**Hand-over after customer visit: steering servo for miniature radio-controlled cars**

The customer builds very small radio-controlled cars and trucks and also sells the steering servo as a spare. They need a micro hobby servo, about 200,000 a year. It is a cheap product, replaced whole when it fails.

**Space and mounting**
- At most 19 mm long, 9.5 mm thick and 22.5 mm high, output shaft included.
- At most 3.5 g with lead and plug.
- The chassis pocket clamps it by its two flat sides. There is no room for mounting ears.
- The output shaft sits near one end. The lead leaves low down at that same end.

**Output**
- Takes the customer's horns: 3.9 mm spline, 25 serrations, sockets 2.5 mm deep, held by a 1.5 mm tapping screw. Horns are pushed on by hand.
- Travel 90° each way from centre. It must never pass 110°, or the steering link jams.
- At 5 V: 0.025 N m at stall, 0.008 N m in running, 750° a second.
- The link loads a 5 mm horn with 0.15 kg in running.

**Electrical**
- 3.3 to 5 V from the receiver, which can spare 0.3 A.
- Standard command pulses, 1 to 2 ms at 50 Hz.
- Three-wire lead reaching at least 30 mm, with a three-way plug of 1.25 mm pitch.

**Use**
- Dry floors, with dust and carpet fluff. No water.
- Owners tug the lead when they change the body shell. That must not break the connection.

**Design reasoning**

## What the steering asks of the output

The link's 0.15 kg on a 5 mm horn is 0.15 × 9.81 × 5 = 7.4 mN m, within the 8 mN m running rating. At stall the horn pushes 25 / 5 = 5 N sideways, above the case. These two cases size the motor, teeth and bearings.

Heights below are from the bottom face. Lengths run from the output axis toward the motor.

## Fitting a 200:1 drive into a thin case

I take a 6 × 8 mm coreless motor: 0.19 mN m at stall, 45,000 rpm unloaded and 23 ohms. At an assumed 0.9 efficiency a stage, four stages pass 0.66 of the power. The ratio needed is 25 / (0.19 × 0.66) = 200.

| Choice | Taken | Alternative, and why it loses |
|---|---|---|
| Stages | Four spur stages | Three stages of 5.7:1. Wheels of about 7.9 mm, the most a 9.5 mm case holds, need a 1.4 mm pinion. That leaves about 0.1 mm of rim round a 0.83 mm bore. |
| Motor | Upright | Lying crosswise, its body and shaft need 9.5 mm before any wall. Lying lengthwise needs a crown gear. |
| Case split | Three parts stacked along the shaft | Two shells split through the shafts. Every bearing is then half in each, and 0.02 mm of seam play uses up the gears' centre tolerance. |
| Board | Beside the motor, under the potentiometer | Under the motor. It adds height and leaves over 5 mm under the potentiometer empty. |

The gears alternate between two axles 4.15 mm apart, and the motor stands 3.93 mm beyond. The largest wheel is 6.76 mm over its tips. With about 0.1 mm of clearance and a wall of about 0.6 mm on each side, plus the mould's draft, the case comes to 8.34 mm at its widest.

## Teeth that survive a stall

| Stage | Teeth | Module | Face, mm |
|---|---|---|---|
| Motor to first | 9 : 45 | 0.15 | 0.8 |
| First to second | 12 : 44 | 0.15 | 0.6 |
| Second to third | 9 : 32 | 0.2 | 1.25 |
| Third to output | 8 : 25 | 0.25 | 2.8 |

The ratio is 5 × 3.67 × 3.56 × 3.125 = 204. From the second stage on, module and face grow with torque.

- **Output wheel:** 25 mN m / 3.14 mm = 8 N. With a tooth form factor of 0.3, 8 / (2.8 × 0.25 × 0.3) = 38 MPa. Acetal yields at about 65.
- **Third wheel:** 2.7 N, and 2.7 / (1.25 × 0.2 × 0.4) = 27 MPa. Damp nylon yields at about 45.

Plastic therefore carries a single stall of the motor, and metal gears would add cost that a cheap servo cannot carry. Fatigue from repeated stalls is to be tested. Acetal runs on nylon wherever possible. The second and third gears are both nylon, because their pinions are long with rims of only 0.3 to 0.4 mm. That mesh relies on grease.

Backlash is 0.03 mm, so a mesh binds when its centres close by about 0.03 / (2 × tan 25°) = 0.03 mm. Centres must hold 0.02 mm. Both axle seats therefore lie on one half of the middle case's mould.

## Two axles, one of them the sensor's shaft

The first and third gears turn on a fixed 0.8 mm pin. The last mesh pushes it with 8.8 N. Over the 7 mm between deck and cover this bends it to about 12 N mm / 0.05 mm³ = 240 MPa. A moulded nylon post would fail, but hard stainless wire takes it and bends only 0.01 mm.

The output axis needs an axle too, and the potentiometer already has one. Its 0.8 mm stainless shaft is pressed into the output gear, carries the second gear and runs in a boss of the gear deck. This senses the output directly and keeps side loads off the potentiometer body.

The upper bearing is plain: a 3.95 mm journal in a 3.99 mm bore. Horn and gear forces add up to at most 14 N there, or 14 / (3.95 × 1.45) = 2.4 MPa. A ball bearing isn't needed.

Pushing on a horn sinks the output gear 0.2 mm, onto the second gear and the deck's boss. The potentiometer shaft has 0.4 mm of float, so the wiper isn't crushed. Pulling a horn off loads the wiper's disc before the output gear's shoulder meets the cover, which is to be tested. If the disc suffers, it needs over 0.1 mm of play above it.

## Stopping before the link jams

A lug on the output wheel runs in a track outside the bearing and meets its ends at 98° each way. The potentiometer's 220° covers this with 12° spare at each end. At stall the lug presses 8.8 N on 0.43 mm², or 20 MPa on the nylon. With the horn pushed in 0.2 mm, 0.29 mm² is left and the pressure is 30 MPa.

## Holding the lead without threading it

The lead drops into an open notch in the bottom cover. A tongue of the middle case closes the notch and squeezes the 0.75 mm wires to 0.5 mm against a curved anvil, over about 1.4 mm. This is meant to take the tug ahead of the solder.

## Materials and processes

At 200,000 a year moulds pay for themselves.

| Piece | Material | Process and what it asks |
|---|---|---|
| Three case parts | PA6 | Injection moulding; 0.6 mm walls, 0.75° draft, no slides |
| Output gear | Acetal | Injection moulding; cored under the wheel, journal in one mould plate |
| First gear | Acetal | Injection moulding; gates sunk into the wheel's underside |
| Second and third gears, motor pinion | PA6 | Precision injection moulding |
| Gear pin | Stainless spring steel 301 | Cut, centreless ground, tumbled |
| Control board | FR4 | Etched, populated in a panel, routed |
| Motor, potentiometer, screws, lead with plug | – | Bought |

The board, drawn bare so far, carries a controller with a 10-bit converter, 220 / 1024 = 0.2° a count, and a bridge driver. Two thin wires run to the motor.

Reversed at full speed, the motor would draw about 0.4 A, and the receiver can spare only 0.3 A. The firmware, not written yet, must therefore brake it to a standstill before driving it the other way. It is to do so by shorting the motor through the bridge, which takes no motor current from the receiver but slows reversals a little.

## Building it from both ends

1. Press the pin into the middle case and the pinion onto the motor.
2. Glue in the potentiometer and motor from below. The pinion passes a 2.2 mm hole.
3. Centre the potentiometer, grease, and drop in the first, second and third gears.
4. Press on the output gear with an anvil under the potentiometer shaft. Fit the gear cover.
5. Fit the programmed board with its lead. Solder three legs and two motor wires from the open side.
6. Close the bottom cover over the lead and drive three 1 mm screws.

Removing the screws uncovers the gears, but none comes out until the output gear is pulled off its pressed shaft. Changing the motor or potentiometer means unsoldering and breaking glue.

## Check against the brief

| Target | Verdict |
|---|---|
| 19 × 9.5 × 22.5 mm | Met: 17.2 over the cable guard, 8.34, and 20.35 from the bottom screw's head to the spline tip |
| 3.5 g | Met by estimate: case 0.9, motor 1.0, screws 0.3, the rest 0.6; 2.8 g |
| Clamped by flat sides, shaft and lead at one end | Shaft and lead: met. Clamping: to be tested, since the sides taper 0.75° and the wheels clear them by only about 0.1 mm. The customer must name the clamping force |
| Spline, socket depth, horn screw | Met: 2.95 mm free, 1.2 mm pilot hole; pushing on by hand is to be tested |
| 90° travel, never past 110° | Met at the motor's stall torque: stops at 98°, with 30 MPa on nylon that yields at 45. For a stop met at full speed, the rotor's energy is to be worked out and the stop tested |
| 0.025 N m stall | To be tested: 0.19 × 204 × 0.9⁴ = 25 mN m, with no reserve for voltage drop. A higher ratio is to be worked out, for which the speed has room |
| 0.008 N m and 0.15 kg running | Met by calculation at 5 V: 7.4 and 8 mN m, against 25 at stall |
| 750°/s at 5 V | Met by calculation: 1,320 unloaded, about 900 at 8 mN m |
| 3.3 to 5 V, 0.3 A | Met by calculation at stall: 5 / 23 = 0.22 A. Not shown on reversal, which draws about 0.4 A unless the firmware brakes the motor first. The current on reversal is to be measured once the firmware is written. At 3.3 V stall falls to about 0.016 N m |
| Command pulses | To be tested with firmware, which is still to be written |
| 30 mm lead, plug | Met: about 36 mm |
| Dust, lead tug | To be tested; stepped lips close the seams, but there are no seals. If dust gets in, the shaft needs one; if the lead slips, the jaw must grip tighter |
| 200,000 a year, cheap | Processes suit the volume; not costed, so quotes are needed |

Weak spots still open:
- There is no clutch. A horn forced with more than about 0.04 N m harms the teeth, and so may a stop met at full speed. A clutch must be added unless the customer's cars have a servo saver and the teeth survive the stop test.
- Gear centres to 0.02 mm and running bores to 0.01 mm demand precision moulding. At ordinary scatter some servos would bind. The moulder must prove both on samples, or the backlash and the bores' clearance must grow.
- With the motor held, I estimate 2.5° of rock at the horn, to be tested. How much the steering allows is to be asked.
- The presses strain the plastic hard: 0.03 / 0.57 = 5% on the motor pinion at nominal size, and 0.07 / 0.53 = 13% at the tight limit of its bore. D flats carry the torque if the grip relaxes. The bores' tight limits must move closer to nominal, and aged samples be checked for cracks.
- The boss over the pin stands 0.9 mm above the deck, so a horn arm that sweeps over it must run higher: over 0.5 mm above the mouth of its 2.5 mm socket, to clear the boss even when pushed in 0.2 mm. The customer's horn drawing is needed.
- A stalled motor turns 1.1 W into heat for a second, after which the firmware is to cut the drive. The coil's heat after repeated stalls is to be worked out.

design.py (build123d, millimetres) builds the pieces and their assembly, and ends with product, the parts list, where each made piece names the folder of its shop programs. Its other words: bodies: what moves as one, the first standing still; joins: how the copies of a body hold; joints: a tree, each at 0 in the pose drawn; couples: gears, screws, belts and cables; cables: drawn only; order: each copy with the way it comes from, and how far; show: about six seconds of the product at work; stands: false if it is held, hung or bolted down; mounted: what a wall, door or bench holds; part_of: the larger machine; yearly: how many are made in a year; spec: the ratings, loads, sizes and flows of such a product; drives: what moves each axis; tools: tool points with their payload; tolerances: datums, sizes and fits that matter, by piece.

FILE: design.py
"""Micro servo of the 2 g class: coreless motor, four spur stages, potentiometer feedback.

The pieces of the servo itself are built with z along the shaft and x from the output axis toward the motor.
"""
import math

from build123d import *


# Case: plan at the raised deck, heights above the bottom face
CASE_THICK, CASE_LENGTH, LEAD_END = 8, 16.2, 4.1
CORNER_R, EDGE_R, DRAFT = 0.5, 0.2, 0.75
LOWER_SEAM, UPPER_SEAM, LOW_DECK, HIGH_DECK = 4.1, 10.3, 14, 17.1
WALL, INSIDE_R = 0.6, 0.15
LIP_HIGH, LIP_THICK, LIP_PLAY, LIP_END = 0.5, 0.28, 0.02, 0.2  # stepped lips locate the covers at both seams
LEAD_IN = 0.1  # chamfer on bores, lips and shaft ends
CLEARANCE = 0.15
AXIAL_PLAY = 0.1  # at each of the three thrust faces of a stack of gears, whose four heights are held to 0.05 each

# Gear cover
TOWER_R, LOBE_X, LOBE_R = 4.2, 4.6, 2.1
COLLAR_D, COLLAR_HIGH = 5.7, 0.15
BOSS_D, BOSS_HIGH = 2.5, 0.9
DIMPLE_X, DIMPLE_D, DIMPLE_DEEP, PIP_D, PIP_HIGH = 9.7, 2.4, 0.3, 0.5, 0.15
BEARING_D, JOURNAL_D = 3.99, 3.95
WHEEL_ROOM_R = 3.52

# Cable guard and lead window
GUARD_WIDE, GUARD_LONG, GUARD_PROUD = 3.9, 2.8, 0.65
WINDOW_WIDE, WINDOW_HIGH = 2.6, 1.9
GUARD_PLAY, NOTCH_DRAFT = 0.04, 2  # the guard hangs from the middle case into an open notch of the bottom cover
WINDOW_X = -3.85  # inner edge of the window in the floor
GRIP_GAP, ANVIL_X, JAW_X = 0.5, -2.95, -3.15  # the lead's strain relief squeezes it by a third over 1.4 mm

# Screws
SCREW_D, SCREW_PITCH, HEAD_D, HEAD_HIGH = 1, 0.25, 1.8, 0.75
HEAD_EDGE_R = 0.4
SCREW_INSET, SEAT_R, SEAT_DEEP, SEAT_EDGE_R = 1, 1, 0.6, 0.35
TOP_SCREW_LONG, BOTTOM_SCREW_LONG = 15, 12
SCREW_HOLE_D, PILOT_D, PILOT_SPARE, POST_R = 1.1, 0.8, 0.6, 1

# Spline: 3.9 mm micro servo spline with 25 serrations
SPLINE_D, SPLINE_TEETH, SPLINE_TIP, SPLINE_EDGE_R = 3.9, 25, 20.2, 0.4
SERRATION_FLANK, SERRATION_R = 35, 0.12
HORN_HOLE_D, HORN_HOLE_MOUTH = 1.2, 0.15
HORN_HOLE_DEEP, HORN_R = 3.4, 5

# Gear train, from the motor up: module, pinion teeth, wheel teeth, pinion's shift, diameters over the tips of both
# Precision moulded: centres are held to 0.02, running bores to 0.01, and each gear's teeth with their runout to 0.01.
# A mesh turns freely 0.03 closer than drawn, and its gears can float apart in their bores; 0.06 wider, its contact ratio is still 1.
STAGES = [(0.15, 9, 45, 0.3, 1.72, 6.74), (0.15, 12, 44, 0.25, 2.16, 6.74), (0.2, 9, 32, 0.4, 2.32, 6.76), (0.25, 8, 25, 0.45, 2.62, 6.62)]
PIN_X, MOTOR_CENTRES = 4.15, 3.93  # from the output axis to the pin, and on to the motor
PRESSURE_ANGLE, BACKLASH, TIP_CLEARANCE = 25, 0.03, 0.05
ROOT_FILLET = 0.25  # in modules
GEAR_Z, FACES = (9, 10.15, 11.1, 12.7), (0.8, 0.6, 1.25, 2.8)  # undersides and widths of the four wheels
AXLE_D, GEAR_BORE_D, THRUST_D, HUB_HIGH = 0.8, 0.83, 1.3, 0.1
SHAFT_BOSS_D = 2.6
PIN_LONG, PIN_SEAT_DEEP, PIN_SOCKET_D = 10, 1.5, 0.81  # the pin is pressed into the deck and slips into the cover
SHOULDER_D, SHOULDER_HIGH = 5, 0.1
RELIEF_IN_R, RELIEF_OUT_R, RELIEF_DEEP = 1.05, 1.75, 1.6  # coring under the output wheel
GATES, GATE_R, GATE_SINK_D, GATE_SINK_DEEP = 3, 2.25, 0.8, 0.15
TRAVEL, OVERTRAVEL = 90, 8
LUG_TEETH, LUG_R, LUG_HIGH, LUG_PLAY = 3, 3.2, 0.9, 0.1
LUG_BEVEL = 0.35  # on the outer edge of the lug and of its track, which pass under the seats of the top screws
PINION_LONG, PINION_END = 1.6, 0.25  # it ends well below the third gear, whose teeth overhang it
PINION_MOUTH = 0.3  # the round start of its D bore, which takes a pin gauge
PRESS = 0.03  # on the pin and on the motor's and the potentiometer's shaft
PRESS_LIMITS = {"nylon": [-0.04, 0.02], "acetal": [-0.045, 0.025]}  # of the three pressed bores, so that none is loose

# Motor, potentiometer and board
MOTOR_D, MOTOR_LONG, MOTOR_CAP = 6, 8, 1
MOTOR_SHAFT_D, MOTOR_SHAFT_OUT, MOTOR_FLAT = 0.6, 1.5, 0.15
CAN_WALL, COIL_D, COIL_WALL, COIL_LONG, AIR_GAP, UNIT_PLAY = 0.3, 5.2, 0.25, 5.5, 0.1, 0.02
DECK_THICK, MOTOR_HOLE_D, RIB_WIDE, RIB_PLAY, CORE_D, CORE_X, CORE_Y = 0.5, 2.2, 0.6, 0.02, 2, 4, 2.45
POT_D, POT_HIGH, POT_FLAT_X = 6, 2.2, 2.7
WIPER_D, WIPER_THICK, POT_FLOAT = 4.4, 0.6, 0.4  # the disc that carries the wiper can sink so far against the wiper's spring
KEY_BORE_DEEP, KEY_LONG, KEY_FLAT = 2.5, 1.4, 0.2  # the output gear's bore, and the D end of the potentiometer shaft in it
POT_LEGS = [(-0.9, 2.3), (0.3, 2.3), (1.5, 2.3)]  # supply, wiper, ground
POT_LEG_WIDE, POT_LEG_THICK, POT_LEG_OUT = 0.45, 0.2, 0.5
POCKET_PLAY = 0.2  # on the diameter, for the adhesive
BOARD_LONG, BOARD_WIDE, BOARD_THICK, BOARD_X, BOARD_RELIEF_R = 7.55, 6.7, 0.4, -2.7, 1.25
BOARD_NOTCH_X, BOARD_NOTCH_D, BOARD_KEY_DEEP = 3.7, 1, 0.33
RESTS = [(-1.85, 2.9), (BOARD_NOTCH_X, 2.55)]  # place and inner edge of the ribs above and below the board
LEAD_PADS = [(-1.65, -1), (-1.65, 0), (-1.65, 1)]  # signal, supply, ground
MOTOR_PADS = [(0.15, -0.7), (0.15, 0.3)]
LEAD_HOLE_D, POT_HOLE_D = 0.45, 0.6
LEAD_D, LEAD_PITCH, LEAD_WAY = 0.75, 0.8, [(-4.35, -2), (-3.7, -8), (-4, -16)]
LEAD_BEND_R, LEAD_TINNED = 2.3, 0.8
INNER_WIRE_D = 0.3

# Plug: three-way housing of the 1.25 mm PicoBlade kind
PLUG_PITCH, PLUG_WIDE, PLUG_HIGH, PLUG_LONG = 1.25, 4.25, 2.4, 3.95
PLUG_FLANGE_WIDE, PLUG_FLANGE_HIGH, PLUG_FLANGE_LONG = 5.5, 3.2, 0.8
CONTACT_WIDE, CONTACT_HIGH, CONTACT_LONG = 0.9, 1.4, 3.4
PLUG_AT = (36, -4, 0)

# Sizes that follow
SLOPE = math.tan(math.radians(DRAFT))
MOTOR_END = CASE_LENGTH - LEAD_END
CENTRES = [MOTOR_CENTRES, PIN_X, PIN_X, PIN_X]
RATIOS = [wheel / pinion for _, pinion, wheel, *_ in STAGES]
MESH_SIDES = [180, 180, 0, 180]  # the way from each pinion to its wheel
LUG_ANGLE = LUG_TEETH * 360 / STAGES[3][2]
MOTOR_X = PIN_X + MOTOR_CENTRES
SCREW_Y = CASE_THICK / 2 - SCREW_INSET
TOP_SCREWS = [(SCREW_INSET - LEAD_END, y) for y in (-SCREW_Y, SCREW_Y)]
BOTTOM_SCREW = (MOTOR_END - SCREW_INSET, -SCREW_Y)
SCREWS = [*TOP_SCREWS, BOTTOM_SCREW]
MOTOR_Z = WALL + CLEARANCE
DECK_TOP = MOTOR_Z + MOTOR_LONG  # the gear deck is level with the motor's face
DECK_UNDER = DECK_TOP - DECK_THICK
PINION_TOP = DECK_TOP + MOTOR_SHAFT_OUT + PINION_END
POT_Z = DECK_UNDER - POT_HIGH
BOARD_Z = LOWER_SEAM - BOARD_THICK
LEAD_BEND = (LEAD_WAY[0][0] + LEAD_BEND_R, BOARD_Z - LEAD_PITCH / 2 - LEAD_BEND_R)  # x and z of its centre
WHEEL_TOPS = [z + face for z, face in zip(GEAR_Z, FACES)]
PIN_CEILING = WHEEL_TOPS[3] + 2 * AXIAL_PLAY + HUB_HIGH + AXIAL_PLAY
PIN_Z = DECK_TOP - PIN_SEAT_DEEP
AXIS_HEIGHT = CASE_THICK / 2 + (HIGH_DECK - LOWER_SEAM) * SLOPE
STANDING, HANGING = (Align.CENTER, Align.CENTER, Align.MIN), (Align.CENTER, Align.CENTER, Align.MAX)


def level(z):
    return Plane.XY.offset(z)


def swell(z):
    """How far the drafted sides stand outside the deck's plan at height z. The case is widest at the lower seam."""
    return (HIGH_DECK - LOWER_SEAM - abs(z - LOWER_SEAM)) * SLOPE


def case_plan(z, inset=0.0):
    """The outline of the case at height z, or a line so far inside it."""
    out = swell(z) - inset
    with BuildSketch() as plan:
        with Locations((CASE_LENGTH / 2 - LEAD_END, 0)):
            RectangleRounded(CASE_LENGTH + 2 * out, CASE_THICK + 2 * out, max(CORNER_R + out, EDGE_R + INSIDE_R / 2))
    return plan.sketch


def corner_plan(screws, radius):
    """The corners of the case round these screws, each out past both faces."""
    reach = 2
    with BuildSketch() as plan:
        with Locations(*[(x + math.copysign(reach, x), y + math.copysign(reach, y)) for x, y in screws]):
            RectangleRounded(2 * (reach + radius), 2 * (reach + radius), radius)
    return plan.sketch


def room_plan(z):
    """The room inside the walls at height z, between the screw posts."""
    with BuildSketch() as plan:
        add(case_plan(z, WALL))
        add(corner_plan(SCREWS, POST_R), mode=Mode.SUBTRACT)
    return plan.sketch


def lip_plan(z, play=0.0):
    """The lip on the inner half of the wall; with play, the rebate that takes it."""
    with BuildSketch() as plan:
        add(case_plan(z, WALL - LIP_THICK - play))
        add(case_plan(z, WALL + play), mode=Mode.SUBTRACT)
        add(corner_plan(SCREWS, POST_R + LIP_END - play), mode=Mode.SUBTRACT)
    return plan.sketch


def rests_plan():
    """Four ribs on the side walls, between which the board's edges lie."""
    outer = CASE_THICK / 2 - WALL / 2
    with BuildSketch() as plan:
        for x, inner in RESTS:
            with Locations(*[(x, side * (inner + outer) / 2) for side in (-1, 1)]):
                Rectangle(RIB_WIDE, outer - inner)
    return plan.sketch


def sector_plan(radius, angle, inner=0):
    """A sector of this angle that points to the lead end, from the axis or from an inner radius."""
    with BuildSketch() as plan:
        with BuildLine():
            rim = CenterArc((0, 0), radius, 180 - angle / 2, angle)
            Polyline(rim @ 1, (0, 0), rim @ 0)
        make_face()
        if inner:
            Circle(inner, mode=Mode.SUBTRACT)
    return plan.sketch


def flatted_plan(diameter, flat_x):
    """A circle with a flat on the motor side."""
    with BuildSketch() as plan:
        Circle(diameter / 2)
        with Locations((flat_x, 0)):
            Rectangle(diameter, diameter, align=(Align.MIN, Align.CENTER), mode=Mode.SUBTRACT)
    return plan.sketch


def involute(angle):
    return math.tan(angle) - angle


def gear_plan(module, teeth, shift, tip, root, first_tooth):
    """An involute gear between these two radii, with a tooth at the angle first_tooth."""
    pressure = math.radians(PRESSURE_ANGLE)
    base = module * teeth / 2 * math.cos(pressure)

    def flank(radius, side):
        half = (math.pi / 2 + 2 * shift * math.tan(pressure)) / teeth
        half += involute(pressure) - involute(math.acos(min(1, base / radius)))
        return radius * math.cos(half), side * radius * math.sin(half)

    start = base if base > root + ROOT_FILLET * module else root - 0.1 * module
    radii, foot = [start + (tip - start) * (k / 4) ** 2 for k in range(5)], root - 0.5 * module
    with BuildSketch() as tooth:
        with BuildLine():
            left = Spline(*[flank(r, 1) for r in radii])
            right = Spline(*[flank(r, -1) for r in radii])
            Line(left @ 1, right @ 1)
            Polyline(left @ 0, (left @ 0) * (foot / start), (right @ 0) * (foot / start), right @ 0)
        make_face()
    with BuildSketch() as plan:
        Circle(root)
        with PolarLocations(0, teeth, start_angle=first_tooth):
            add(tooth.sketch)
        fillet(plan.vertices().filter_by(lambda v: abs(math.hypot(v.X, v.Y) - root) < 1e-5), ROOT_FILLET * module)
    return plan.sketch


def pinion_plan(stage):
    """It has a gap toward its wheel."""
    module, teeth, _, shift, tip_d, wheel_tip_d = STAGES[stage]
    root = CENTRES[stage] - wheel_tip_d / 2 - TIP_CLEARANCE
    return gear_plan(module, teeth, shift, tip_d / 2, root, MESH_SIDES[stage] + 180 / teeth)


def wheel_plan(stage):
    """It has a tooth toward its pinion, and the shift that leaves the backlash at the stage's centres."""
    module, pinion, teeth, pinion_shift, pinion_tip_d, tip_d = STAGES[stage]
    pressure = math.radians(PRESSURE_ANGLE)
    working = math.acos(module * (pinion + teeth) / 2 * math.cos(pressure) / CENTRES[stage])
    shifts = ((involute(working) - involute(pressure)) * (pinion + teeth) - BACKLASH / module) / (2 * math.tan(pressure))
    root = CENTRES[stage] - pinion_tip_d / 2 - TIP_CLEARANCE
    return gear_plan(module, teeth, shifts - pinion_shift, tip_d / 2, root, MESH_SIDES[stage] + 180)


def spline_plan():
    """Shallow triangular serrations, rounded at crest and root."""
    flank, pitch = math.radians(SERRATION_FLANK), 360 / SPLINE_TEETH
    crest = SPLINE_D / 2 + SERRATION_R * (1 / math.cos(flank) - 1)
    root = crest * (1 - math.radians(pitch / 2) * math.tan(flank))
    with BuildSketch() as plan:
        Polygon(*[Vector(root if k % 2 else crest, 0).rotate(Axis.Z, k * pitch / 2) for k in range(2 * SPLINE_TEETH)], align=None)
        fillet(plan.vertices(), SERRATION_R)
    return plan.sketch


def rims(part, z, radius):
    """The round edges of this radius at height z."""
    return [e for e in part.edges().filter_by(GeomType.CIRCLE) if abs(e.radius - radius) < 0.004 and abs(e.arc_center.Z - z) < 1e-4]


def drafted(plan, start, end, angle=DRAFT):
    """A prism that has this plan at the height start and narrows by the angle toward the height end; a negative angle widens it."""
    with BuildPart() as prism:
        with BuildSketch(level(start)):
            add(plan)
        extrude(amount=end - start)
        draft(prism.faces().sort_by(Axis.Z)[1:-1], level(start), angle if end > start else -angle)
    return prism.part


def room(seam, floor):
    """The drafted room of a case part, from its seam to its floor or ceiling, with rounded corners."""
    with BuildPart() as hollow:
        add(drafted(room_plan(seam), seam, floor))
        fillet(hollow.edges().group_by(Axis.Z)[-1 if floor > seam else 0], INSIDE_R)
    return hollow.part


def seated(plan, screws, seam, face):
    """The drafted body of a cover from its seam to its face, with rounded edges and a seat for each of these screws."""
    with BuildSketch() as notched:
        add(plan)
        add(corner_plan(screws, SEAT_R - (abs(face - seam) - SEAT_DEEP) * SLOPE), mode=Mode.SUBTRACT)
        fillet(notched.vertices().filter_by(lambda v: any(SEAT_R < math.dist((v.X, v.Y), at) < 2 * SEAT_R for at in screws)), SEAT_EDGE_R)
    with BuildPart() as body:
        add(drafted(notched.sketch, seam, face))
        fillet(body.edges().group_by(Axis.Z)[-1 if face > seam else 0], EDGE_R)
        add(drafted(plan, seam, face - math.copysign(SEAT_DEEP, face - seam)))
    return body.part


def lip(seam, side):
    """The lip of the middle case above (side 1) or below (side -1) a seam, with a lead-in on its outer edge."""
    with BuildPart() as spigot:
        with BuildSketch(level(seam)):
            add(case_plan(seam, WALL - LIP_THICK))
        extrude(amount=side * LIP_HIGH)
        chamfer(spigot.edges().group_by(Axis.Z)[-1 if side > 0 else 0], LEAD_IN)
        with BuildSketch(level(seam)):
            add(case_plan(seam, WALL))
            add(corner_plan(SCREWS, POST_R + LIP_END))
        extrude(amount=side * LIP_HIGH, mode=Mode.SUBTRACT)
    return spigot.part


def gate_sinks(places):
    """Shallow cones in the underside of a gear."""
    with BuildPart() as sinks:
        with Locations(*places):
            Cone(GATE_SINK_D / 2, GATE_SINK_D / 2 - GATE_SINK_DEEP, GATE_SINK_DEEP, align=STANDING)
    return sinks.part


def wheel_gates():
    return [Vector(GATE_R, 0).rotate(Axis.Z, k * 360 / GATES) for k in range(GATES)]


def gear_cover_skin():
    """The outer body of the gear cover."""
    with BuildSketch() as tower:
        Circle(TOWER_R + swell(UPPER_SEAM))
        Rectangle(CASE_LENGTH, 2 * CASE_THICK, align=(Align.MAX, Align.CENTER))
        with Locations((LOBE_X, 0)):
            Circle(LOBE_R + swell(UPPER_SEAM))
        add(case_plan(UPPER_SEAM), mode=Mode.INTERSECT)
        fillet(tower.vertices().filter_by(lambda v: v.X > PIN_X / 2 and abs(v.Y) > 1), EDGE_R)
        fillet(tower.vertices().filter_by(lambda v: 0 < v.X < PIN_X / 2), LOBE_R)
    with BuildPart() as skin:
        # low deck, then the raised deck round the output gear, with its lobe over the pin and the seats of the top screws
        add(drafted(case_plan(UPPER_SEAM), UPPER_SEAM, LOW_DECK))
        fillet(skin.edges().group_by(Axis.Z)[-1], EDGE_R)
        add(seated(tower.sketch, TOP_SCREWS, UPPER_SEAM, HIGH_DECK))
        # collar round the shaft, boss over the pin
        with Locations((0, 0, HIGH_DECK)):
            Cylinder(COLLAR_D / 2, COLLAR_HIGH, align=STANDING)
        with Locations((LOBE_X, 0, HIGH_DECK)):
            Cylinder(BOSS_D / 2, BOSS_HIGH, align=STANDING)
        fillet(rims(skin, HIGH_DECK + BOSS_HIGH, BOSS_D / 2) + rims(skin, HIGH_DECK + COLLAR_HIGH, COLLAR_D / 2), EDGE_R / 2)
        # round recess in the low deck, with a pip in its middle
        with Locations((DIMPLE_X, 0, LOW_DECK)):
            Cone(DIMPLE_D / 2 - DIMPLE_DEEP, DIMPLE_D / 2, DIMPLE_DEEP, align=HANGING, mode=Mode.SUBTRACT)
        fillet(rims(skin, LOW_DECK - DIMPLE_DEEP, DIMPLE_D / 2 - DIMPLE_DEEP), EDGE_R)
        with Locations((DIMPLE_X, 0, LOW_DECK - DIMPLE_DEEP)):
            Cone(PIP_D / 2, PIP_D / 2 - PIP_HIGH / 2, PIP_HIGH, align=STANDING)
    return skin.part


def make_gear_cover():
    pinion_room = STAGES[3][4] / 2 + CLEARANCE
    low_ceiling, wheel_ceiling = LOW_DECK - WALL, WHEEL_TOPS[3] + SHOULDER_HIGH + AXIAL_PLAY
    track_ceiling = WHEEL_TOPS[3] + LUG_HIGH + AXIAL_PLAY
    with BuildPart() as cover:
        add(gear_cover_skin())
        # room for the first three stages, eased round the second and the third gear
        add(room(UPPER_SEAM, low_ceiling), mode=Mode.SUBTRACT)
        with Locations((0, 0, UPPER_SEAM)):
            Cylinder(WHEEL_ROOM_R, GEAR_Z[2] - UPPER_SEAM, align=STANDING, mode=Mode.SUBTRACT)
        with Locations((PIN_X, 0, UPPER_SEAM)):
            Cylinder(WHEEL_ROOM_R, WHEEL_TOPS[2] + AXIAL_PLAY + CLEARANCE - UPPER_SEAM, align=STANDING, mode=Mode.SUBTRACT)
        # pad that keeps the wall under the round recess
        with Locations((DIMPLE_X, 0, low_ceiling)):
            Cone(DIMPLE_D / 2 - DIMPLE_DEEP / 2, DIMPLE_D / 2 + DIMPLE_DEEP / 2, DIMPLE_DEEP, align=HANGING)
        # room for the last stage
        with BuildSketch() as last_stage:
            Circle(WHEEL_ROOM_R)
            with Locations((PIN_X, 0)):
                Circle(pinion_room + LEAD_IN)
            fillet(last_stage.vertices().filter_by(lambda v: abs(v.Y) > LEAD_IN), EDGE_R)
        add(drafted(last_stage.sketch, GEAR_Z[2], wheel_ceiling), mode=Mode.SUBTRACT)
        with BuildSketch(level(wheel_ceiling)):
            with Locations((PIN_X, 0)):
                Circle(pinion_room)
        extrude(amount=HIGH_DECK - WALL - wheel_ceiling, mode=Mode.SUBTRACT)
        # thrust boss over the third gear
        with Locations((PIN_X, 0, PIN_CEILING)):
            Cylinder(THRUST_D / 2 + 2 * LEAD_IN, HIGH_DECK - WALL - PIN_CEILING, align=STANDING)
        # output bearing, unbroken all round
        with Locations((0, 0, wheel_ceiling)):
            Cylinder(BEARING_D / 2, HIGH_DECK + COLLAR_HIGH - wheel_ceiling, align=STANDING, mode=Mode.SUBTRACT)
        chamfer(rims(cover, wheel_ceiling, BEARING_D / 2), LEAD_IN)
        # track of the stop lug outside the bearing, whose two ends are the hard stops
        with BuildSketch(level(wheel_ceiling)):
            add(sector_plan(LUG_R + LUG_PLAY, 2 * (TRAVEL + OVERTRAVEL) + LUG_ANGLE, SHOULDER_D / 2 - LUG_PLAY))
        extrude(amount=track_ceiling - wheel_ceiling, mode=Mode.SUBTRACT)
        chamfer(rims(cover, track_ceiling, LUG_R + LUG_PLAY), LUG_BEVEL)
        # socket of the gear pin, a little inboard within the boss
        with Locations((PIN_X, 0, PIN_CEILING)):
            Cylinder(PIN_SOCKET_D / 2, PIN_Z + PIN_LONG + CLEARANCE - PIN_CEILING, align=STANDING, mode=Mode.SUBTRACT)
        # rebate for the lip
        with BuildSketch(level(UPPER_SEAM)):
            add(lip_plan(UPPER_SEAM, LIP_PLAY))
        extrude(amount=LIP_HIGH + CLEARANCE, mode=Mode.SUBTRACT)
        # holes of the top screws; pilot hole of the bottom screw
        with Locations(level(UPPER_SEAM)):
            with Locations(*TOP_SCREWS):
                Cylinder(SCREW_HOLE_D / 2, HIGH_DECK - UPPER_SEAM, align=STANDING, mode=Mode.SUBTRACT)
            with Locations(BOTTOM_SCREW):
                deep = SEAT_DEEP + BOTTOM_SCREW_LONG + PILOT_SPARE - UPPER_SEAM
                Cylinder(PILOT_D / 2, deep, align=STANDING, mode=Mode.SUBTRACT)
        mouths = rims(cover, UPPER_SEAM, PILOT_D / 2) + rims(cover, PIN_CEILING, PIN_SOCKET_D / 2)
        chamfer(mouths, LEAD_IN)
    return cover.part


def middle_case_skin():
    """The outer body of the middle case, with the sunk gear deck and the seats of both axles."""
    pin_boss, shaft_boss, pin_seat = GEAR_Z[0] - AXIAL_PLAY, GEAR_Z[1] - AXIAL_PLAY, (AXLE_D - PRESS) / 2
    first_room, second_room = [wheel_tip_d / 2 + LEAD_IN for *_, wheel_tip_d in STAGES[:2]]
    with BuildPart() as skin:
        add(drafted(case_plan(LOWER_SEAM), LOWER_SEAM, UPPER_SEAM))
        # room over the deck, with the screw posts eased round the second gear
        add(room(UPPER_SEAM, DECK_TOP), mode=Mode.SUBTRACT)
        with Locations((0, 0, shaft_boss - CLEARANCE)):
            Cylinder(second_room, FACES[1], align=STANDING, mode=Mode.SUBTRACT)
        add(lip(UPPER_SEAM, 1))
        # bridge beyond the first gear, against which the motor seats
        with BuildSketch(level(DECK_TOP)):
            add(case_plan(DECK_TOP, WALL / 2))
            with Locations((MOTOR_X - MOTOR_D / 2 + WALL, 0)):
                Rectangle(CASE_LENGTH, CASE_THICK, align=(Align.MIN, Align.CENTER), mode=Mode.INTERSECT)
            with Locations((PIN_X, 0)):
                Circle(first_room, mode=Mode.SUBTRACT)
        extrude(amount=DECK_THICK)
        # thrust boss under the first gear, with the seat of the pin
        with Locations((PIN_X, 0, DECK_TOP)):
            Cylinder(THRUST_D / 2 + LEAD_IN, pin_boss - DECK_TOP, align=STANDING)
        with Locations((PIN_X, 0, PIN_Z)):
            Cylinder(pin_seat, PIN_LONG, align=STANDING, mode=Mode.SUBTRACT)
        chamfer(rims(skin, pin_boss, pin_seat), LEAD_IN)
        # lower bearing of the output: a boss, eased round the first gear, whose top also carries the second gear
        with BuildSketch(level(DECK_TOP)):
            Circle(SHAFT_BOSS_D / 2)
            with Locations((PIN_X, 0)):
                Circle(first_room, mode=Mode.SUBTRACT)
        extrude(amount=shaft_boss - HUB_HIGH - DECK_TOP)
        with Locations((0, 0, shaft_boss)):
            Cylinder(THRUST_D / 2, HUB_HIGH, align=HANGING)
            Cylinder(GEAR_BORE_D / 2, shaft_boss - DECK_UNDER, align=HANGING, mode=Mode.SUBTRACT)
    return skin.part


def make_middle_case():
    motor_seat, rib_end = (MOTOR_D + RIB_PLAY) / 2, LOWER_SEAM + WALL
    end_face, tongue_wide = -LEAD_END - swell(LOWER_SEAM), WINDOW_WIDE - 2 * GUARD_PLAY
    with BuildSketch() as rib:
        with Locations((motor_seat - LEAD_IN, 0)):
            Rectangle(WALL + 2 * LEAD_IN, RIB_WIDE, align=(Align.MIN, Align.CENTER))
    with BuildSketch() as jaw_root:
        with Locations((JAW_X, 0)):
            Rectangle(JAW_X - end_face - WALL / 2, tongue_wide, align=(Align.MAX, Align.CENTER))
    with BuildSketch() as guard_plan:
        with Locations((end_face - GUARD_PLAY, 0)):
            Rectangle(GUARD_PROUD - GUARD_PLAY, GUARD_WIDE, align=(Align.MAX, Align.CENTER))
        fillet(guard_plan.vertices().group_by(Axis.X)[0], EDGE_R)
    with BuildPart() as guard:
        # the plate outside the bottom cover, with the window in its rear edge
        add(drafted(guard_plan.sketch, LOWER_SEAM, LOWER_SEAM - GUARD_LONG))
        with Locations((JAW_X, 0, WINDOW_HIGH)):
            Box(LEAD_END, WINDOW_WIDE, GUARD_LONG, align=(Align.MAX, Align.CENTER, Align.MAX), mode=Mode.SUBTRACT)
        # the tongue that closes the cover's notch; its hollow is the jaw that presses the lead on the anvil
        with Locations((JAW_X, 0, LOWER_SEAM)):
            Box(JAW_X - end_face + GUARD_PROUD / 2, tongue_wide, LOWER_SEAM - WINDOW_HIGH, align=(Align.MAX, Align.CENTER, Align.MAX))
        with BuildSketch(Plane.XZ):
            with Locations(LEAD_BEND):
                Circle(LEAD_BEND_R + GRIP_GAP / 2)
        extrude(amount=WINDOW_WIDE / 2, both=True, mode=Mode.SUBTRACT)
    with BuildPart() as case:
        add(middle_case_skin())
        add(room(LOWER_SEAM, POT_Z), mode=Mode.SUBTRACT)
        # the motor's pocket; four ribs centre the motor in it, and three run on down the walls to a lead-in
        with BuildSketch(level(POT_Z)):
            with Locations((MOTOR_X, 0)):
                Circle((MOTOR_D + POCKET_PLAY) / 2)
                with PolarLocations(0, 4):
                    add(rib.sketch, mode=Mode.SUBTRACT)
        extrude(amount=DECK_TOP - POT_Z, mode=Mode.SUBTRACT)
        with Locations((MOTOR_X, 0)):
            with PolarLocations(0, 3, start_angle=-90, angular_range=270):
                add(drafted(rib.sketch, POT_Z, rib_end))
        with Locations((MOTOR_X, 0, rib_end)):
            Cone(motor_seat + (DECK_TOP - rib_end) * SLOPE, motor_seat, DECK_TOP - rib_end, align=STANDING, mode=Mode.SUBTRACT)
            Cone(motor_seat + 3 * LEAD_IN, motor_seat, WALL, align=STANDING, mode=Mode.SUBTRACT)
        # cable guard, and the pad on the end wall from which it hangs
        add(drafted(jaw_root.sketch, LOWER_SEAM, POT_Z, -DRAFT))
        add(guard.part)
        # keyed pocket of the potentiometer, and two cores that keep the walls even
        with BuildSketch(level(POT_Z)):
            add(flatted_plan(POT_D + POCKET_PLAY, POT_FLAT_X + POCKET_PLAY / 2))
            with Locations((CORE_X, -CORE_Y), (CORE_X, CORE_Y)):
                Circle(CORE_D / 2)
        extrude(amount=POT_HIGH, mode=Mode.SUBTRACT)
        # ribs on which the board is seated; two of them run on as keys into its notches
        for rest in rests_plan().faces():
            add(drafted(rest, LOWER_SEAM, DECK_UNDER, -DRAFT))
        with BuildSketch(level(LOWER_SEAM)):
            add(rests_plan())
            with Locations((BOARD_NOTCH_X, 0)):
                Rectangle(BOARD_NOTCH_D, CASE_THICK, mode=Mode.INTERSECT)
                Rectangle(BOARD_NOTCH_D, BOARD_WIDE - 2 * BOARD_KEY_DEEP, mode=Mode.SUBTRACT)
        extrude(amount=-BOARD_THICK)
        # gap in the bridge for the motor pinion, lead-in for the potentiometer shaft
        with Locations((MOTOR_X, 0, DECK_TOP)):
            Cylinder(MOTOR_HOLE_D / 2, DECK_THICK, align=STANDING, mode=Mode.SUBTRACT)
        chamfer(rims(case, DECK_UNDER, GEAR_BORE_D / 2), 2 * LEAD_IN)
        add(lip(LOWER_SEAM, -1))
        # screw holes
        with BuildSketch(level(LOWER_SEAM)):
            with Locations(*SCREWS):
                Circle(SCREW_HOLE_D / 2)
        extrude(amount=UPPER_SEAM - LOWER_SEAM, mode=Mode.SUBTRACT)
    return case.part


def bottom_cover_skin():
    """The outer body of the bottom cover, with the seat of its screw and the lead's window through its corner."""
    with BuildPart() as skin:
        add(seated(case_plan(LOWER_SEAM), [BOTTOM_SCREW], LOWER_SEAM, 0))
        with Locations((WINDOW_X, 0, 0)):
            Box(LEAD_END, WINDOW_WIDE, WINDOW_HIGH, align=(Align.MAX, Align.CENTER, Align.MIN), mode=Mode.SUBTRACT)
    return skin.part


def make_bottom_cover():
    with BuildSketch() as notch:
        with Locations((JAW_X, 0)):
            Rectangle(LEAD_END, WINDOW_WIDE, align=(Align.MAX, Align.CENTER))
    with BuildPart() as cover:
        add(bottom_cover_skin())
        add(room(LOWER_SEAM, WALL), mode=Mode.SUBTRACT)
        # the window runs on to the seam as an open notch, so that the cover closes over the finished lead
        add(drafted(notch.sketch, WINDOW_HIGH, LOWER_SEAM, -NOTCH_DRAFT), mode=Mode.SUBTRACT)
        # anvil over which the lead bends, from post to post
        with BuildSketch(Plane.XZ) as anvil:
            with Locations((ANVIL_X, WALL)):
                Rectangle(ANVIL_X - WINDOW_X, LOWER_SEAM, align=(Align.MAX, Align.MIN))
            with Locations(LEAD_BEND):
                Circle(LEAD_BEND_R - GRIP_GAP / 2, mode=Mode.INTERSECT)
            fillet(anvil.vertices().sort_by(Axis.Y)[-1], INSIDE_R)
        extrude(amount=SCREW_Y - POST_R + WALL / 2, both=True)
        # four ribs that shut the board in under those of the middle case
        for rest in rests_plan().faces():
            add(drafted(rest, BOARD_Z - AXIAL_PLAY, WALL, -DRAFT))
        # thicker floor round the seat of the bottom screw, clear of the motor
        with BuildSketch(level(WALL)):
            add(corner_plan([BOTTOM_SCREW], SEAT_R + WALL - LEAD_IN))
            add(case_plan(WALL, WALL / 2), mode=Mode.INTERSECT)
            add(corner_plan([BOTTOM_SCREW], SEAT_R), mode=Mode.SUBTRACT)
            with Locations((MOTOR_X, 0)):
                Circle(MOTOR_D / 2, mode=Mode.SUBTRACT)
        extrude(amount=SEAT_DEEP)
        # rebate for the lip
        with BuildSketch(level(LOWER_SEAM)):
            add(lip_plan(LOWER_SEAM, LIP_PLAY))
        extrude(amount=-LIP_HIGH - CLEARANCE, mode=Mode.SUBTRACT)
        # hole of the bottom screw, pilot holes of the top screws
        with Locations(level(LOWER_SEAM)):
            with Locations(BOTTOM_SCREW):
                Cylinder(SCREW_HOLE_D / 2, LOWER_SEAM, align=HANGING, mode=Mode.SUBTRACT)
            with Locations(*TOP_SCREWS):
                deep = LOWER_SEAM - (HIGH_DECK - SEAT_DEEP - TOP_SCREW_LONG) + PILOT_SPARE
                Cylinder(PILOT_D / 2, deep, align=HANGING, mode=Mode.SUBTRACT)
        chamfer(rims(cover, LOWER_SEAM, PILOT_D / 2), LEAD_IN)
    return cover.part


def compound_gear(stage, above):
    """The wheel of one stage with the pinion of the next, and a low thrust hub under what stands at the height above"""
    hub_top = above - AXIAL_PLAY - GEAR_Z[stage]
    pinion_top = hub_top - HUB_HIGH
    with BuildPart() as gear:
        with BuildSketch():
            add(wheel_plan(stage))
        extrude(amount=FACES[stage])
        with BuildSketch(level(FACES[stage])):
            add(pinion_plan(stage + 1))
        extrude(amount=pinion_top - FACES[stage])
        with Locations((0, 0, pinion_top)):
            Cylinder(THRUST_D / 2, hub_top - pinion_top, align=STANDING)
        Cylinder(GEAR_BORE_D / 2, hub_top, align=STANDING, mode=Mode.SUBTRACT)
        chamfer(rims(gear, 0, GEAR_BORE_D / 2), LEAD_IN / 2)
        add(gate_sinks(wheel_gates()), mode=Mode.SUBTRACT)
    return gear.part


def make_first_gear():
    return compound_gear(0, GEAR_Z[2])


def make_second_gear():
    return compound_gear(1, GEAR_Z[3])


def make_third_gear():
    return compound_gear(2, PIN_CEILING)


def make_output_gear():
    journal, tip = HIGH_DECK + COLLAR_HIGH - GEAR_Z[3], SPLINE_TIP - GEAR_Z[3]
    with BuildPart() as gear:
        # last wheel and thrust shoulder; the stop lug stands on filled teeth that never come into mesh
        with BuildSketch():
            add(wheel_plan(3))
            add(sector_plan(STAGES[3][5] / 2, LUG_ANGLE))
        extrude(amount=FACES[3])
        with Locations((0, 0, FACES[3])):
            Cylinder(SHOULDER_D / 2, SHOULDER_HIGH, align=STANDING)
        with BuildSketch(level(FACES[3])):
            add(sector_plan(LUG_R, LUG_ANGLE, SHOULDER_D / 2))
        extrude(amount=LUG_HIGH)
        chamfer(rims(gear, FACES[3] + LUG_HIGH, LUG_R), LUG_BEVEL)
        # journal, and the spline with its softened front edge
        with Locations((0, 0, FACES[3])):
            Cylinder(JOURNAL_D / 2, journal - FACES[3], align=STANDING)
        with BuildSketch(level(journal)):
            add(spline_plan())
        extrude(amount=tip - journal)
        with BuildSketch(Plane.XZ):
            with Locations((JOURNAL_D / 2 - SPLINE_EDGE_R, tip - SPLINE_EDGE_R)):
                Rectangle(2 * SPLINE_EDGE_R, 2 * SPLINE_EDGE_R, align=(Align.MIN, Align.MIN))
                Circle(SPLINE_EDGE_R, mode=Mode.SUBTRACT)
        revolve(axis=Axis.Z, mode=Mode.SUBTRACT)
        # hole for the horn screw
        with Locations((0, 0, tip)):
            Cylinder(HORN_HOLE_D / 2, HORN_HOLE_DEEP, align=HANGING, mode=Mode.SUBTRACT)
        chamfer(rims(gear, tip, HORN_HOLE_D / 2), HORN_HOLE_MOUTH)
        # bore for the potentiometer shaft: round where the shaft is bent most, a D beyond
        Cylinder((AXLE_D - PRESS) / 2, KEY_BORE_DEEP - KEY_LONG, align=STANDING, mode=Mode.SUBTRACT)
        with BuildSketch(level(KEY_BORE_DEEP)):
            add(flatted_plan(AXLE_D - PRESS, (AXLE_D - PRESS) / 2 - KEY_FLAT))
        extrude(amount=-KEY_LONG, mode=Mode.SUBTRACT)
        chamfer(rims(gear, 0, (AXLE_D - PRESS) / 2), LEAD_IN / 2)
        # coring between hub and rim
        with BuildSketch():
            Circle(RELIEF_OUT_R)
            Circle(RELIEF_IN_R, mode=Mode.SUBTRACT)
        extrude(amount=RELIEF_DEEP, mode=Mode.SUBTRACT)
        add(gate_sinks(wheel_gates()), mode=Mode.SUBTRACT)
    return gear.part


def make_motor_pinion():
    """Built on its closed end, which faces away from the motor; the shaft seats on the floor of the D bore"""
    bore = MOTOR_SHAFT_D - PRESS
    with BuildPart() as pinion:
        with BuildSketch():
            add(pinion_plan(0))
        extrude(amount=PINION_LONG)
        with BuildSketch(level(PINION_END)):
            add(flatted_plan(bore, bore / 2 - MOTOR_FLAT))
        extrude(amount=PINION_LONG, mode=Mode.SUBTRACT)
        with Locations((0, 0, PINION_LONG)):
            Cylinder(bore / 2, PINION_MOUTH, align=HANGING, mode=Mode.SUBTRACT)
        chamfer(rims(pinion, PINION_LONG, bore / 2), LEAD_IN / 2)
        chamfer(pinion.edges().filter_by(Axis.Y).sort_by_distance((0, 0, PINION_LONG))[0], LEAD_IN / 2)
    return pinion.part


def make_gear_pin():
    with BuildPart() as pin:
        Cylinder(AXLE_D / 2, PIN_LONG, align=STANDING)
        chamfer(pin.edges().filter_by(GeomType.CIRCLE), LEAD_IN)
    return pin.part


def make_control_board():
    """It lies beside the motor, on the potentiometer's legs. Its corners clear the screw posts, and two notches locate it"""
    with BuildPart() as board:
        with BuildSketch():
            with Locations((BOARD_X, 0)):
                Rectangle(BOARD_LONG, BOARD_WIDE, align=(Align.MIN, Align.CENTER))
            with Locations(*TOP_SCREWS):
                Circle(BOARD_RELIEF_R, mode=Mode.SUBTRACT)
            with Locations(*[(BOARD_NOTCH_X, side * BOARD_WIDE / 2) for side in (-1, 1)]):
                Circle(BOARD_NOTCH_D / 2, mode=Mode.SUBTRACT)
            with Locations(*LEAD_PADS):
                Circle(LEAD_HOLE_D / 2, mode=Mode.SUBTRACT)
            with Locations(*POT_LEGS):
                Circle(POT_HOLE_D / 2, mode=Mode.SUBTRACT)
        extrude(amount=BOARD_THICK)
    return board.part


def make_motor():
    """Drawn can, plastic end cap, and the magnet that hangs from the front bearing"""
    with BuildPart() as motor:
        with Locations((0, 0, MOTOR_CAP)):
            Cylinder(MOTOR_D / 2, MOTOR_LONG - MOTOR_CAP, align=STANDING)
        chamfer(rims(motor, MOTOR_LONG, MOTOR_D / 2), 2 * LEAD_IN)
        Cylinder(MOTOR_D / 2 - LEAD_IN, MOTOR_CAP, align=STANDING)
        with Locations((0, 0, MOTOR_CAP)):
            Cylinder(MOTOR_D / 2 - CAN_WALL, MOTOR_LONG - MOTOR_CAP - WALL, align=STANDING, mode=Mode.SUBTRACT)
        with Locations((0, 0, MOTOR_LONG)):
            Cylinder(COIL_D / 2 - COIL_WALL - AIR_GAP, MOTOR_LONG - MOTOR_CAP - WALL - 2 * AIR_GAP, align=HANGING)
            Cylinder(MOTOR_SHAFT_D / 2 + UNIT_PLAY, MOTOR_LONG - MOTOR_CAP, align=HANGING, mode=Mode.SUBTRACT)
    return motor.part


def make_motor_rotor():
    """The coil cup on its hub, and the shaft with its flat"""
    with BuildPart() as rotor:
        with Locations((0, 0, MOTOR_CAP + AIR_GAP)):
            Cylinder(COIL_D / 2, COIL_LONG, align=STANDING)
            with Locations((0, 0, WALL)):
                Cylinder(COIL_D / 2 - COIL_WALL, COIL_LONG, align=STANDING, mode=Mode.SUBTRACT)
            Cylinder(MOTOR_SHAFT_D / 2, MOTOR_LONG + MOTOR_SHAFT_OUT - MOTOR_CAP - AIR_GAP, align=STANDING)
        chamfer(rotor.edges().group_by(Axis.Z)[-1], LEAD_IN / 2)
        with Locations((MOTOR_SHAFT_D / 2 - MOTOR_FLAT, 0, MOTOR_LONG)):
            Box(MOTOR_SHAFT_D, MOTOR_SHAFT_D, MOTOR_SHAFT_OUT, align=(Align.MIN, Align.CENTER, Align.MIN), mode=Mode.SUBTRACT)
    return rotor.part


def make_potentiometer():
    """Flatted body with three legs that reach through the board"""
    with BuildPart() as pot:
        with BuildSketch():
            add(flatted_plan(POT_D, POT_FLAT_X))
        extrude(amount=POT_HIGH)
        chamfer(pot.edges().group_by(Axis.Z)[-1], 2 * LEAD_IN)
        with BuildSketch():
            with Locations(*POT_LEGS):
                Rectangle(POT_LEG_WIDE, POT_LEG_THICK)
        extrude(amount=BOARD_Z - POT_LEG_OUT - POT_Z)
        Cylinder(AXLE_D / 2 + UNIT_PLAY, POT_HIGH, align=STANDING, mode=Mode.SUBTRACT)
        with Locations((0, 0, POT_HIGH - WALL)):
            Cylinder(WIPER_D / 2 + AIR_GAP, UNIT_PLAY + WIPER_THICK + POT_FLOAT, align=HANGING, mode=Mode.SUBTRACT)
    return pot.part


def make_potentiometer_shaft():
    """The output gear is pressed on down to the floor of its bore, while an anvil backs the shaft's bare tail.

    A push on the horn sinks the gear 0.2 on to the second gear and the deck's boss, half of the shaft's end float
    """
    tip = GEAR_Z[3] + KEY_BORE_DEEP - POT_Z
    with BuildPart() as shaft:
        Cylinder(AXLE_D / 2, tip, align=STANDING)
        chamfer(shaft.edges().group_by(Axis.Z)[-1], LEAD_IN)
        with Locations((AXLE_D / 2 - KEY_FLAT, 0, tip)):
            Box(AXLE_D, AXLE_D, KEY_LONG + CLEARANCE, align=(Align.MIN, Align.CENTER, Align.MAX), mode=Mode.SUBTRACT)
        with Locations((0, 0, POT_HIGH - WALL - UNIT_PLAY)):
            Cylinder(WIPER_D / 2, WIPER_THICK, align=HANGING)
    return shaft.part


def tapping_screw(length):
    """A 1 mm thread-forming screw with a pan head and a cross recess of size 000."""
    rim, arm, slot = 0.55 * HEAD_HIGH, 0.65 * HEAD_D, 0.15 * HEAD_D
    with BuildPart() as screw:
        with BuildSketch(Plane.XZ) as profile:
            with BuildLine():
                Polyline((0, HEAD_HIGH), (0, -length), (SCREW_D / 2 - 2 * LEAD_IN, -length), (SCREW_D / 2, 3 * LEAD_IN - length), (SCREW_D / 2, 0), (HEAD_D / 2, 0), (HEAD_D / 2, rim))
                TangentArc((0, HEAD_HIGH), (HEAD_D / 2, rim), tangent=(1, 0))
            make_face()
            fillet(profile.vertices().group_by(Axis.X)[-1].sort_by(Axis.Y)[-1], HEAD_EDGE_R)
        revolve(axis=Axis.Z)
        for plane in (Plane.XZ, Plane.YZ):
            with BuildSketch(plane):
                Polygon((-slot, LEAD_IN), (slot, LEAD_IN), (arm / 2, HEAD_HIGH), (-arm / 2, HEAD_HIGH), align=None)
            extrude(amount=slot / 2, both=True, mode=Mode.SUBTRACT)
    return screw.part


def make_top_screw():
    return tapping_screw(TOP_SCREW_LONG)


def make_bottom_screw():
    return tapping_screw(BOTTOM_SCREW_LONG)


def make_plug():
    """The wires enter at x = 0. Two ribs on the top key it."""
    with BuildPart() as plug:
        Box(PLUG_LONG, PLUG_WIDE, PLUG_HIGH, align=(Align.MIN, Align.CENTER, Align.MIN))
        chamfer(plug.edges().group_by(Axis.X)[-1], 2 * LEAD_IN)
        Box(PLUG_FLANGE_LONG, PLUG_FLANGE_WIDE, PLUG_FLANGE_HIGH, align=(Align.MIN, Align.CENTER, Align.MIN))
        with Locations(*[(0, side * PLUG_PITCH, PLUG_HIGH) for side in (-1, 1)]):
            Box(PLUG_LONG - WALL, WALL, WALL / 2, align=(Align.MIN, Align.CENTER, Align.MIN))
        with Locations(*[(0, k * PLUG_PITCH, PLUG_HIGH / 2) for k in (-1, 0, 1)]):
            Box(CONTACT_LONG + 2 * LEAD_IN, CONTACT_WIDE, CONTACT_HIGH, align=(Align.MIN, Align.CENTER, Align.CENTER), mode=Mode.SUBTRACT)
            Box(PLUG_LONG, CONTACT_WIDE / 2, CONTACT_HIGH / 2, align=(Align.MIN, Align.CENTER, Align.CENTER), mode=Mode.SUBTRACT)
    return plug.part


def make_plug_contact():
    with BuildPart() as contact:
        with BuildSketch(Plane.YZ):
            Rectangle(CONTACT_WIDE, CONTACT_HIGH)
            Rectangle(CONTACT_WIDE - 3 * LEAD_IN, CONTACT_HIGH - 3 * LEAD_IN, mode=Mode.SUBTRACT)
        extrude(amount=CONTACT_LONG)
    return contact.part


SERVO = Plane(origin=(0, 0, AXIS_HEIGHT), x_dir=(0, 1, 0), z_dir=(-1, 0, 0))


def at(x, y, z):
    return SERVO.location * Location((x, y, z))


def point(x, y, z):
    return [round(v, 3) for v in SERVO.from_local_coords((x, y, z))]


def way(x, y, z):
    return [round(v, 3) for v in (SERVO.x_dir * x + SERVO.y_dir * y + SERVO.z_dir * z).normalized()]


def lead_wire(k, colour):
    """One wire of the lead, from its pad out under the guard to the plug; k counts across the ribbon."""
    y, plug_x, plug_y = k * LEAD_PITCH, PLUG_AT[0], PLUG_AT[1]
    bend_x, bend_z = LEAD_BEND
    turns = [(math.cos(a), math.sin(a)) for a in map(math.radians, (0, 30, 60, 90))]
    inside = [((bend_x - LEAD_BEND_R * sin, y, bend_z + LEAD_BEND_R * cos), (-cos, 0, -sin)) for cos, sin in turns]
    outside = [((x, y, z), (0, 0, -1)) for x, z in LEAD_WAY]
    twist = [[plug_x - 10, plug_y - 0.7 * y, 2.6 - 0.7 * y], [1, 0, -0.25]]
    contact = [[plug_x + 2 * LEAD_IN, plug_y - k * PLUG_PITCH, PLUG_HIGH / 2], [1, 0, 0]]
    through = [[point(*p), way(*d)] for p, d in inside + outside] + [twist, contact]
    return {"d": LEAD_D, "finish": colour, "through": [["case", *p] for p in through]}


def inner_wire(colour, *stations):
    return {"d": INNER_WIRE_D, "finish": colour, "through": [["case", point(*p), way(*d)] for p, d in stations]}


def lead_end(k):
    """The stripped and tinned end of a wire of the lead, soldered along its pad, in line with the pull"""
    start = Vector(LEAD_BEND[0], k * LEAD_PITCH, LEAD_BEND[1] + LEAD_BEND_R)
    end = Vector(start.X + LEAD_TINNED, LEAD_PADS[k + 1][1], BOARD_Z - INNER_WIRE_D / 2)
    return inner_wire("tin", (start, end - start), (end, end - start))


def motor_wire(k, colour):
    """From the motor's end cap in a bow of slack to its pad on the board's open side"""
    x, y = MOTOR_PADS[k]
    side, low = math.copysign(1, y), MOTOR_Z + MOTOR_CAP / 2
    return inner_wire(
        colour,
        ((MOTOR_X - MOTOR_D / 2 + LEAD_IN, side * 0.4, low), (-1, side * 0.3, 0)),
        ((x + 2.2, side * 1.2, low), (-1, 0, 0.1)),
        ((x, y, BOARD_Z), (0, 0, 1)),
    )


def spindle(name, body, x, **more):
    return {"name": name, "type": "hinge", "on": "case", "moves": body, "at": point(x, 0, UPPER_SEAM), "axis": UP, **more}


def bought_screw(length):
    thread = {"male": True, "d": SCREW_D, "pitch": -SCREW_PITCH, "from": [0, 0, 0], "to": [0, 0, -length]}
    return {"bought": f"thread-forming pan head screw, cross recess, {SCREW_D} x {length}", "material": "steel", "finish": "nickel", "threads": [thread]}

UP, DOWN = way(0, 0, 1), way(0, 0, -1)
CASE_BLACK, GEAR_WHITE = "#30343f plastic", "#f2f2f0 plastic"
MOTOR = "coreless DC motor 6 x 8, 5 V 0.22 A, 45000 rpm, 0.19 mN m at stall, with 0.6 mm D shaft"
POT = "rotary potentiometer 5k, 6 mm, 220 degrees, with solder legs and 0.8 mm D shaft of hard stainless wire, 0.4 mm end float"
PLUG = "plug, 3 ways, 1.25 mm pitch, 1 A, crimped on the lead"

if __name__ == "__main__":
    top_screw, contact = make_top_screw(), make_plug_contact()
    assembly = Compound(children=[
        at(0, 0, 0) * make_middle_case(),  # Middle case-1
        at(0, 0, 0) * make_gear_cover(),  # Gear cover-1
        at(0, 0, 0) * make_bottom_cover(),  # Bottom cover-1
        at(0, 0, GEAR_Z[3]) * make_output_gear(),  # Output gear-1
        at(PIN_X, 0, GEAR_Z[2]) * make_third_gear(),  # Third gear-1
        at(0, 0, GEAR_Z[1]) * make_second_gear(),  # Second gear-1
        at(PIN_X, 0, GEAR_Z[0]) * make_first_gear(),  # First gear-1
        at(MOTOR_X, 0, PINION_TOP) * Rot(180, 0, 0) * make_motor_pinion(),  # Motor pinion-1
        at(PIN_X, 0, PIN_Z) * make_gear_pin(),  # Gear pin-1
        at(MOTOR_X, 0, MOTOR_Z) * make_motor(),  # Motor-1
        at(MOTOR_X, 0, MOTOR_Z) * make_motor_rotor(),  # Motor rotor-1
        at(0, 0, POT_Z) * make_potentiometer(),  # Potentiometer-1
        at(0, 0, POT_Z) * make_potentiometer_shaft(),  # Potentiometer shaft-1
        at(0, 0, BOARD_Z) * make_control_board(),  # Control board-1
        *[at(x, y, HIGH_DECK - SEAT_DEEP) * top_screw for x, y in TOP_SCREWS],  # Top screw
        at(*BOTTOM_SCREW, SEAT_DEEP) * Rot(180, 0, 0) * make_bottom_screw(),  # Bottom screw-1
        Location(PLUG_AT) * make_plug(),  # Plug-1
        *[Location(PLUG_AT) * Pos(2 * LEAD_IN, k * PLUG_PITCH, PLUG_HIGH / 2) * contact for k in (-1, 0, 1)],  # Plug contact
    ])

product = {
    "name": "Micro servo",
    "yearly": 200000,
    "part_of": "miniature radio-controlled car",
    "stands": False,
    "mounted": ["Middle case-1"],
    "pieces": {
        "Gear cover": {"folder": "gear_cover", "material": "PA6", "finish": CASE_BLACK},
        "Middle case": {"folder": "middle_case", "material": "PA6", "finish": CASE_BLACK},
        "Bottom cover": {"folder": "bottom_cover", "material": "PA6", "finish": CASE_BLACK},
        # acetal runs on nylon, but for the third mesh: its two gears have thin-rimmed pinions that only nylon fills, and run in grease
        # the nylon gears have their sizes in room air; the last pinion's teeth are shifted thicker than those of its acetal wheel
        "Output gear": {"folder": "output_gear", "material": "acetal (POM)", "finish": GEAR_WHITE},
        "Third gear": {"folder": "third_gear", "material": "PA6", "finish": GEAR_WHITE},
        "Second gear": {"folder": "second_gear", "material": "PA6", "finish": GEAR_WHITE},
        "First gear": {"folder": "first_gear", "material": "acetal (POM)", "finish": GEAR_WHITE},
        "Motor pinion": {"folder": "motor_pinion", "material": "PA6", "finish": GEAR_WHITE},
        "Gear pin": {"folder": "gear_pin", "material": "stainless spring steel 301", "finish": "stainless steel"},
        "Control board": {"folder": "control_board", "material": "FR4", "finish": "green plastic"},
        "Motor": {"bought": MOTOR, "material": "steel", "finish": "nickel", "grams": 0.85},
        "Motor rotor": {"bought": MOTOR, "material": "steel", "finish": "stainless steel", "grams": 0.12},  # its coil is copper
        "Potentiometer": {"bought": POT, "material": "PA6", "finish": "black plastic", "grams": 0.12},  # its legs are tinned brass
        "Potentiometer shaft": {"bought": POT, "material": "stainless spring steel 301", "finish": "stainless steel", "grams": 0.04},
        "Top screw": bought_screw(TOP_SCREW_LONG),
        "Bottom screw": bought_screw(BOTTOM_SCREW_LONG),
        "Plug": {"bought": PLUG, "material": "PA6", "finish": "white plastic", "grams": 0.04},
        "Plug contact": {"bought": PLUG, "material": "phosphor bronze", "finish": "tin", "grams": 0.01},
    },
    "bodies": {
        "case": ["Middle case-1"],
        "output": ["Output gear-1", "Potentiometer shaft-1"],
        "third gear": ["Third gear-1"],
        "second gear": ["Second gear-1"],
        "first gear": ["First gear-1"],
        "rotor": ["Motor rotor-1", "Motor pinion-1"],
    },
    "joins": [
        ["Motor pinion-1", "Motor rotor-1", "press"],
        ["Output gear-1", "Potentiometer shaft-1", "press"],
        ["Gear pin-1", "Middle case-1", "press"],
        ["Motor-1", "Middle case-1", "glue"],
        ["Potentiometer-1", "Middle case-1", "glue"],
        ["Control board-1", "Potentiometer-1", "solder"],
    ],
    "joints": [
        spindle("output", "output", 0, range=[-TRAVEL, TRAVEL]),
        spindle("third gear", "third gear", PIN_X),
        spindle("second gear", "second gear", 0),  # its axle is the potentiometer shaft, which turns with the output
        spindle("first gear", "first gear", PIN_X),
        spindle("rotor", "rotor", MOTOR_X),
    ],
    "couples": [
        {"follows": "third gear", "drive": "output", "ratio": -RATIOS[3], "between": ["Third gear-1", "Output gear-1"]},
        {"follows": "second gear", "drive": "third gear", "ratio": -RATIOS[2], "between": ["Second gear-1", "Third gear-1"]},
        {"follows": "first gear", "drive": "second gear", "ratio": -RATIOS[1], "between": ["First gear-1", "Second gear-1"]},
        {"follows": "rotor", "drive": "first gear", "ratio": -RATIOS[0], "between": ["Motor pinion-1", "First gear-1"]},
    ],
    # At 5 V, 0.185 mN m x 204 x 0.9 a stage gives 0.025 N m at stall (0.016 at 3.3 V), and 900 degrees a second at the rated torque.
    # At stall, at the highest point where one tooth carries alone, nylon teeth bear 28 MPa at most (32 at the tip) and acetal ones 38 (42).
    # Damp nylon yields at 45 MPa, and acetal at 65.
    # The controller's range ends 8 degrees short of the stops. There is no clutch, so a horn forced with over 0.04 N m harms the teeth.
    "drives": [{"joint": "output", "by": ["Motor-1", "Motor rotor-1"], "rated": 0.008, "peak": 0.025, "speed": 750, "brake": False}],
    # The horn belongs to the car and is not drawn; the tool point is where its link would hang
    "tools": [{"on": "Output gear-1", "at": point(HORN_R, 0, SPLINE_TIP - 1.5), "payload_kg": 0.15}],
    # One rail: 3.3 to 5 V, 0.23 A at most, from the car's receiver by the red and brown wires of the lead (board J1.2, J1.3).
    # Command: pulses of 1 to 2 ms at 50 Hz by the yellow wire (J1.1), through R1 to the controller U1.
    # Motor: 23 ohms, on the bridge driver U2 (1.8 A, with its own dead time) by its red and blue wires (M1). U2 brakes it by shorting it.
    # Potentiometer: across the rail, its wiper on U1's 10-bit converter (0.2 degrees a count), by its three legs (RV1).
    # There is no brake, fan or stop button. U1 is to cut the drive without pulses and after a second at stall; its firmware is left out
    "cables": [
        lead_wire(-1, "#f0c818 plastic"),
        lead_wire(0, "#d84838 plastic"),
        lead_wire(1, "#8a6050 plastic"),
        *[lead_end(k) for k in (-1, 0, 1)],
        motor_wire(0, "red plastic"),
        motor_wire(1, "blue plastic"),
    ],
    "order": [
        {"put": ["Middle case-1"]},
        {"put": ["Gear pin-1"], "from": UP, "travel": 6},
        {"group": "potentiometer", "steps": [{"put": ["Potentiometer-1", "Potentiometer shaft-1"]}]},
        {"put": ["@potentiometer"], "from": DOWN, "travel": 15},
        {"group": "motor", "steps": [
            {"put": ["Motor-1", "Motor rotor-1"]},
            {"put": ["Motor pinion-1"], "from": UP, "travel": 4},
        ]},
        {"put": ["@motor"], "from": DOWN, "travel": 12},
        # the potentiometer is centred, and the axles and teeth are greased; the grease is not drawn
        {"put": ["First gear-1"], "from": UP, "travel": 9},
        {"put": ["Second gear-1"], "from": UP, "travel": 8},
        {"put": ["Third gear-1"], "from": UP, "travel": 7},
        {"put": ["Output gear-1"], "from": UP, "travel": 6},
        {"put": ["Gear cover-1"], "from": UP, "travel": 12},
        # the board comes programmed and with its lead; the three legs and the two motor wires are soldered from the open side
        {"put": ["Control board-1"], "from": DOWN, "travel": 6},
        {"put": ["Bottom cover-1"], "from": DOWN, "travel": 6},
        {"put": ["Top screw-1", "Top screw-2"], "from": UP, "travel": 20},
        {"put": ["Bottom screw-1"], "from": DOWN, "travel": 14},
        # the plug comes crimped on the lead, and so arrives with the board
        {"put": ["Plug-1", "Plug contact-1", "Plug contact-2", "Plug contact-3"], "from": [0, 0, 1], "travel": 10},
    ],
    "show": [
        {"move": {"output": 45}, "seconds": 0.8},
        {"move": {"output": -45}, "seconds": 1.2},
        {"move": {"output": TRAVEL}, "seconds": 1.4},
        {"move": {"output": -TRAVEL}, "seconds": 1.6},
        {"move": {"output": 0}, "seconds": 1},
    ],
    "tolerances": {
        "Middle case": {"features": [{"at": [PIN_X, 0, PIN_Z + PIN_SEAT_DEEP / 2], "size": PRESS_LIMITS["nylon"]}]},
        "Output gear": {"features": [{"at": [0, 0, (KEY_BORE_DEEP - KEY_LONG) / 2], "size": PRESS_LIMITS["acetal"]}]},
        "Motor pinion": {"features": [{"at": [0, 0, PINION_LONG - PINION_MOUTH / 2], "size": PRESS_LIMITS["nylon"]}]},
    },
    "spec": {
        "grams": 2.8,
        "volts": 5,
        "watts": 1.1,
        "loads": [{"joint": "output", "newton_metres": 0.025}],
    },
}
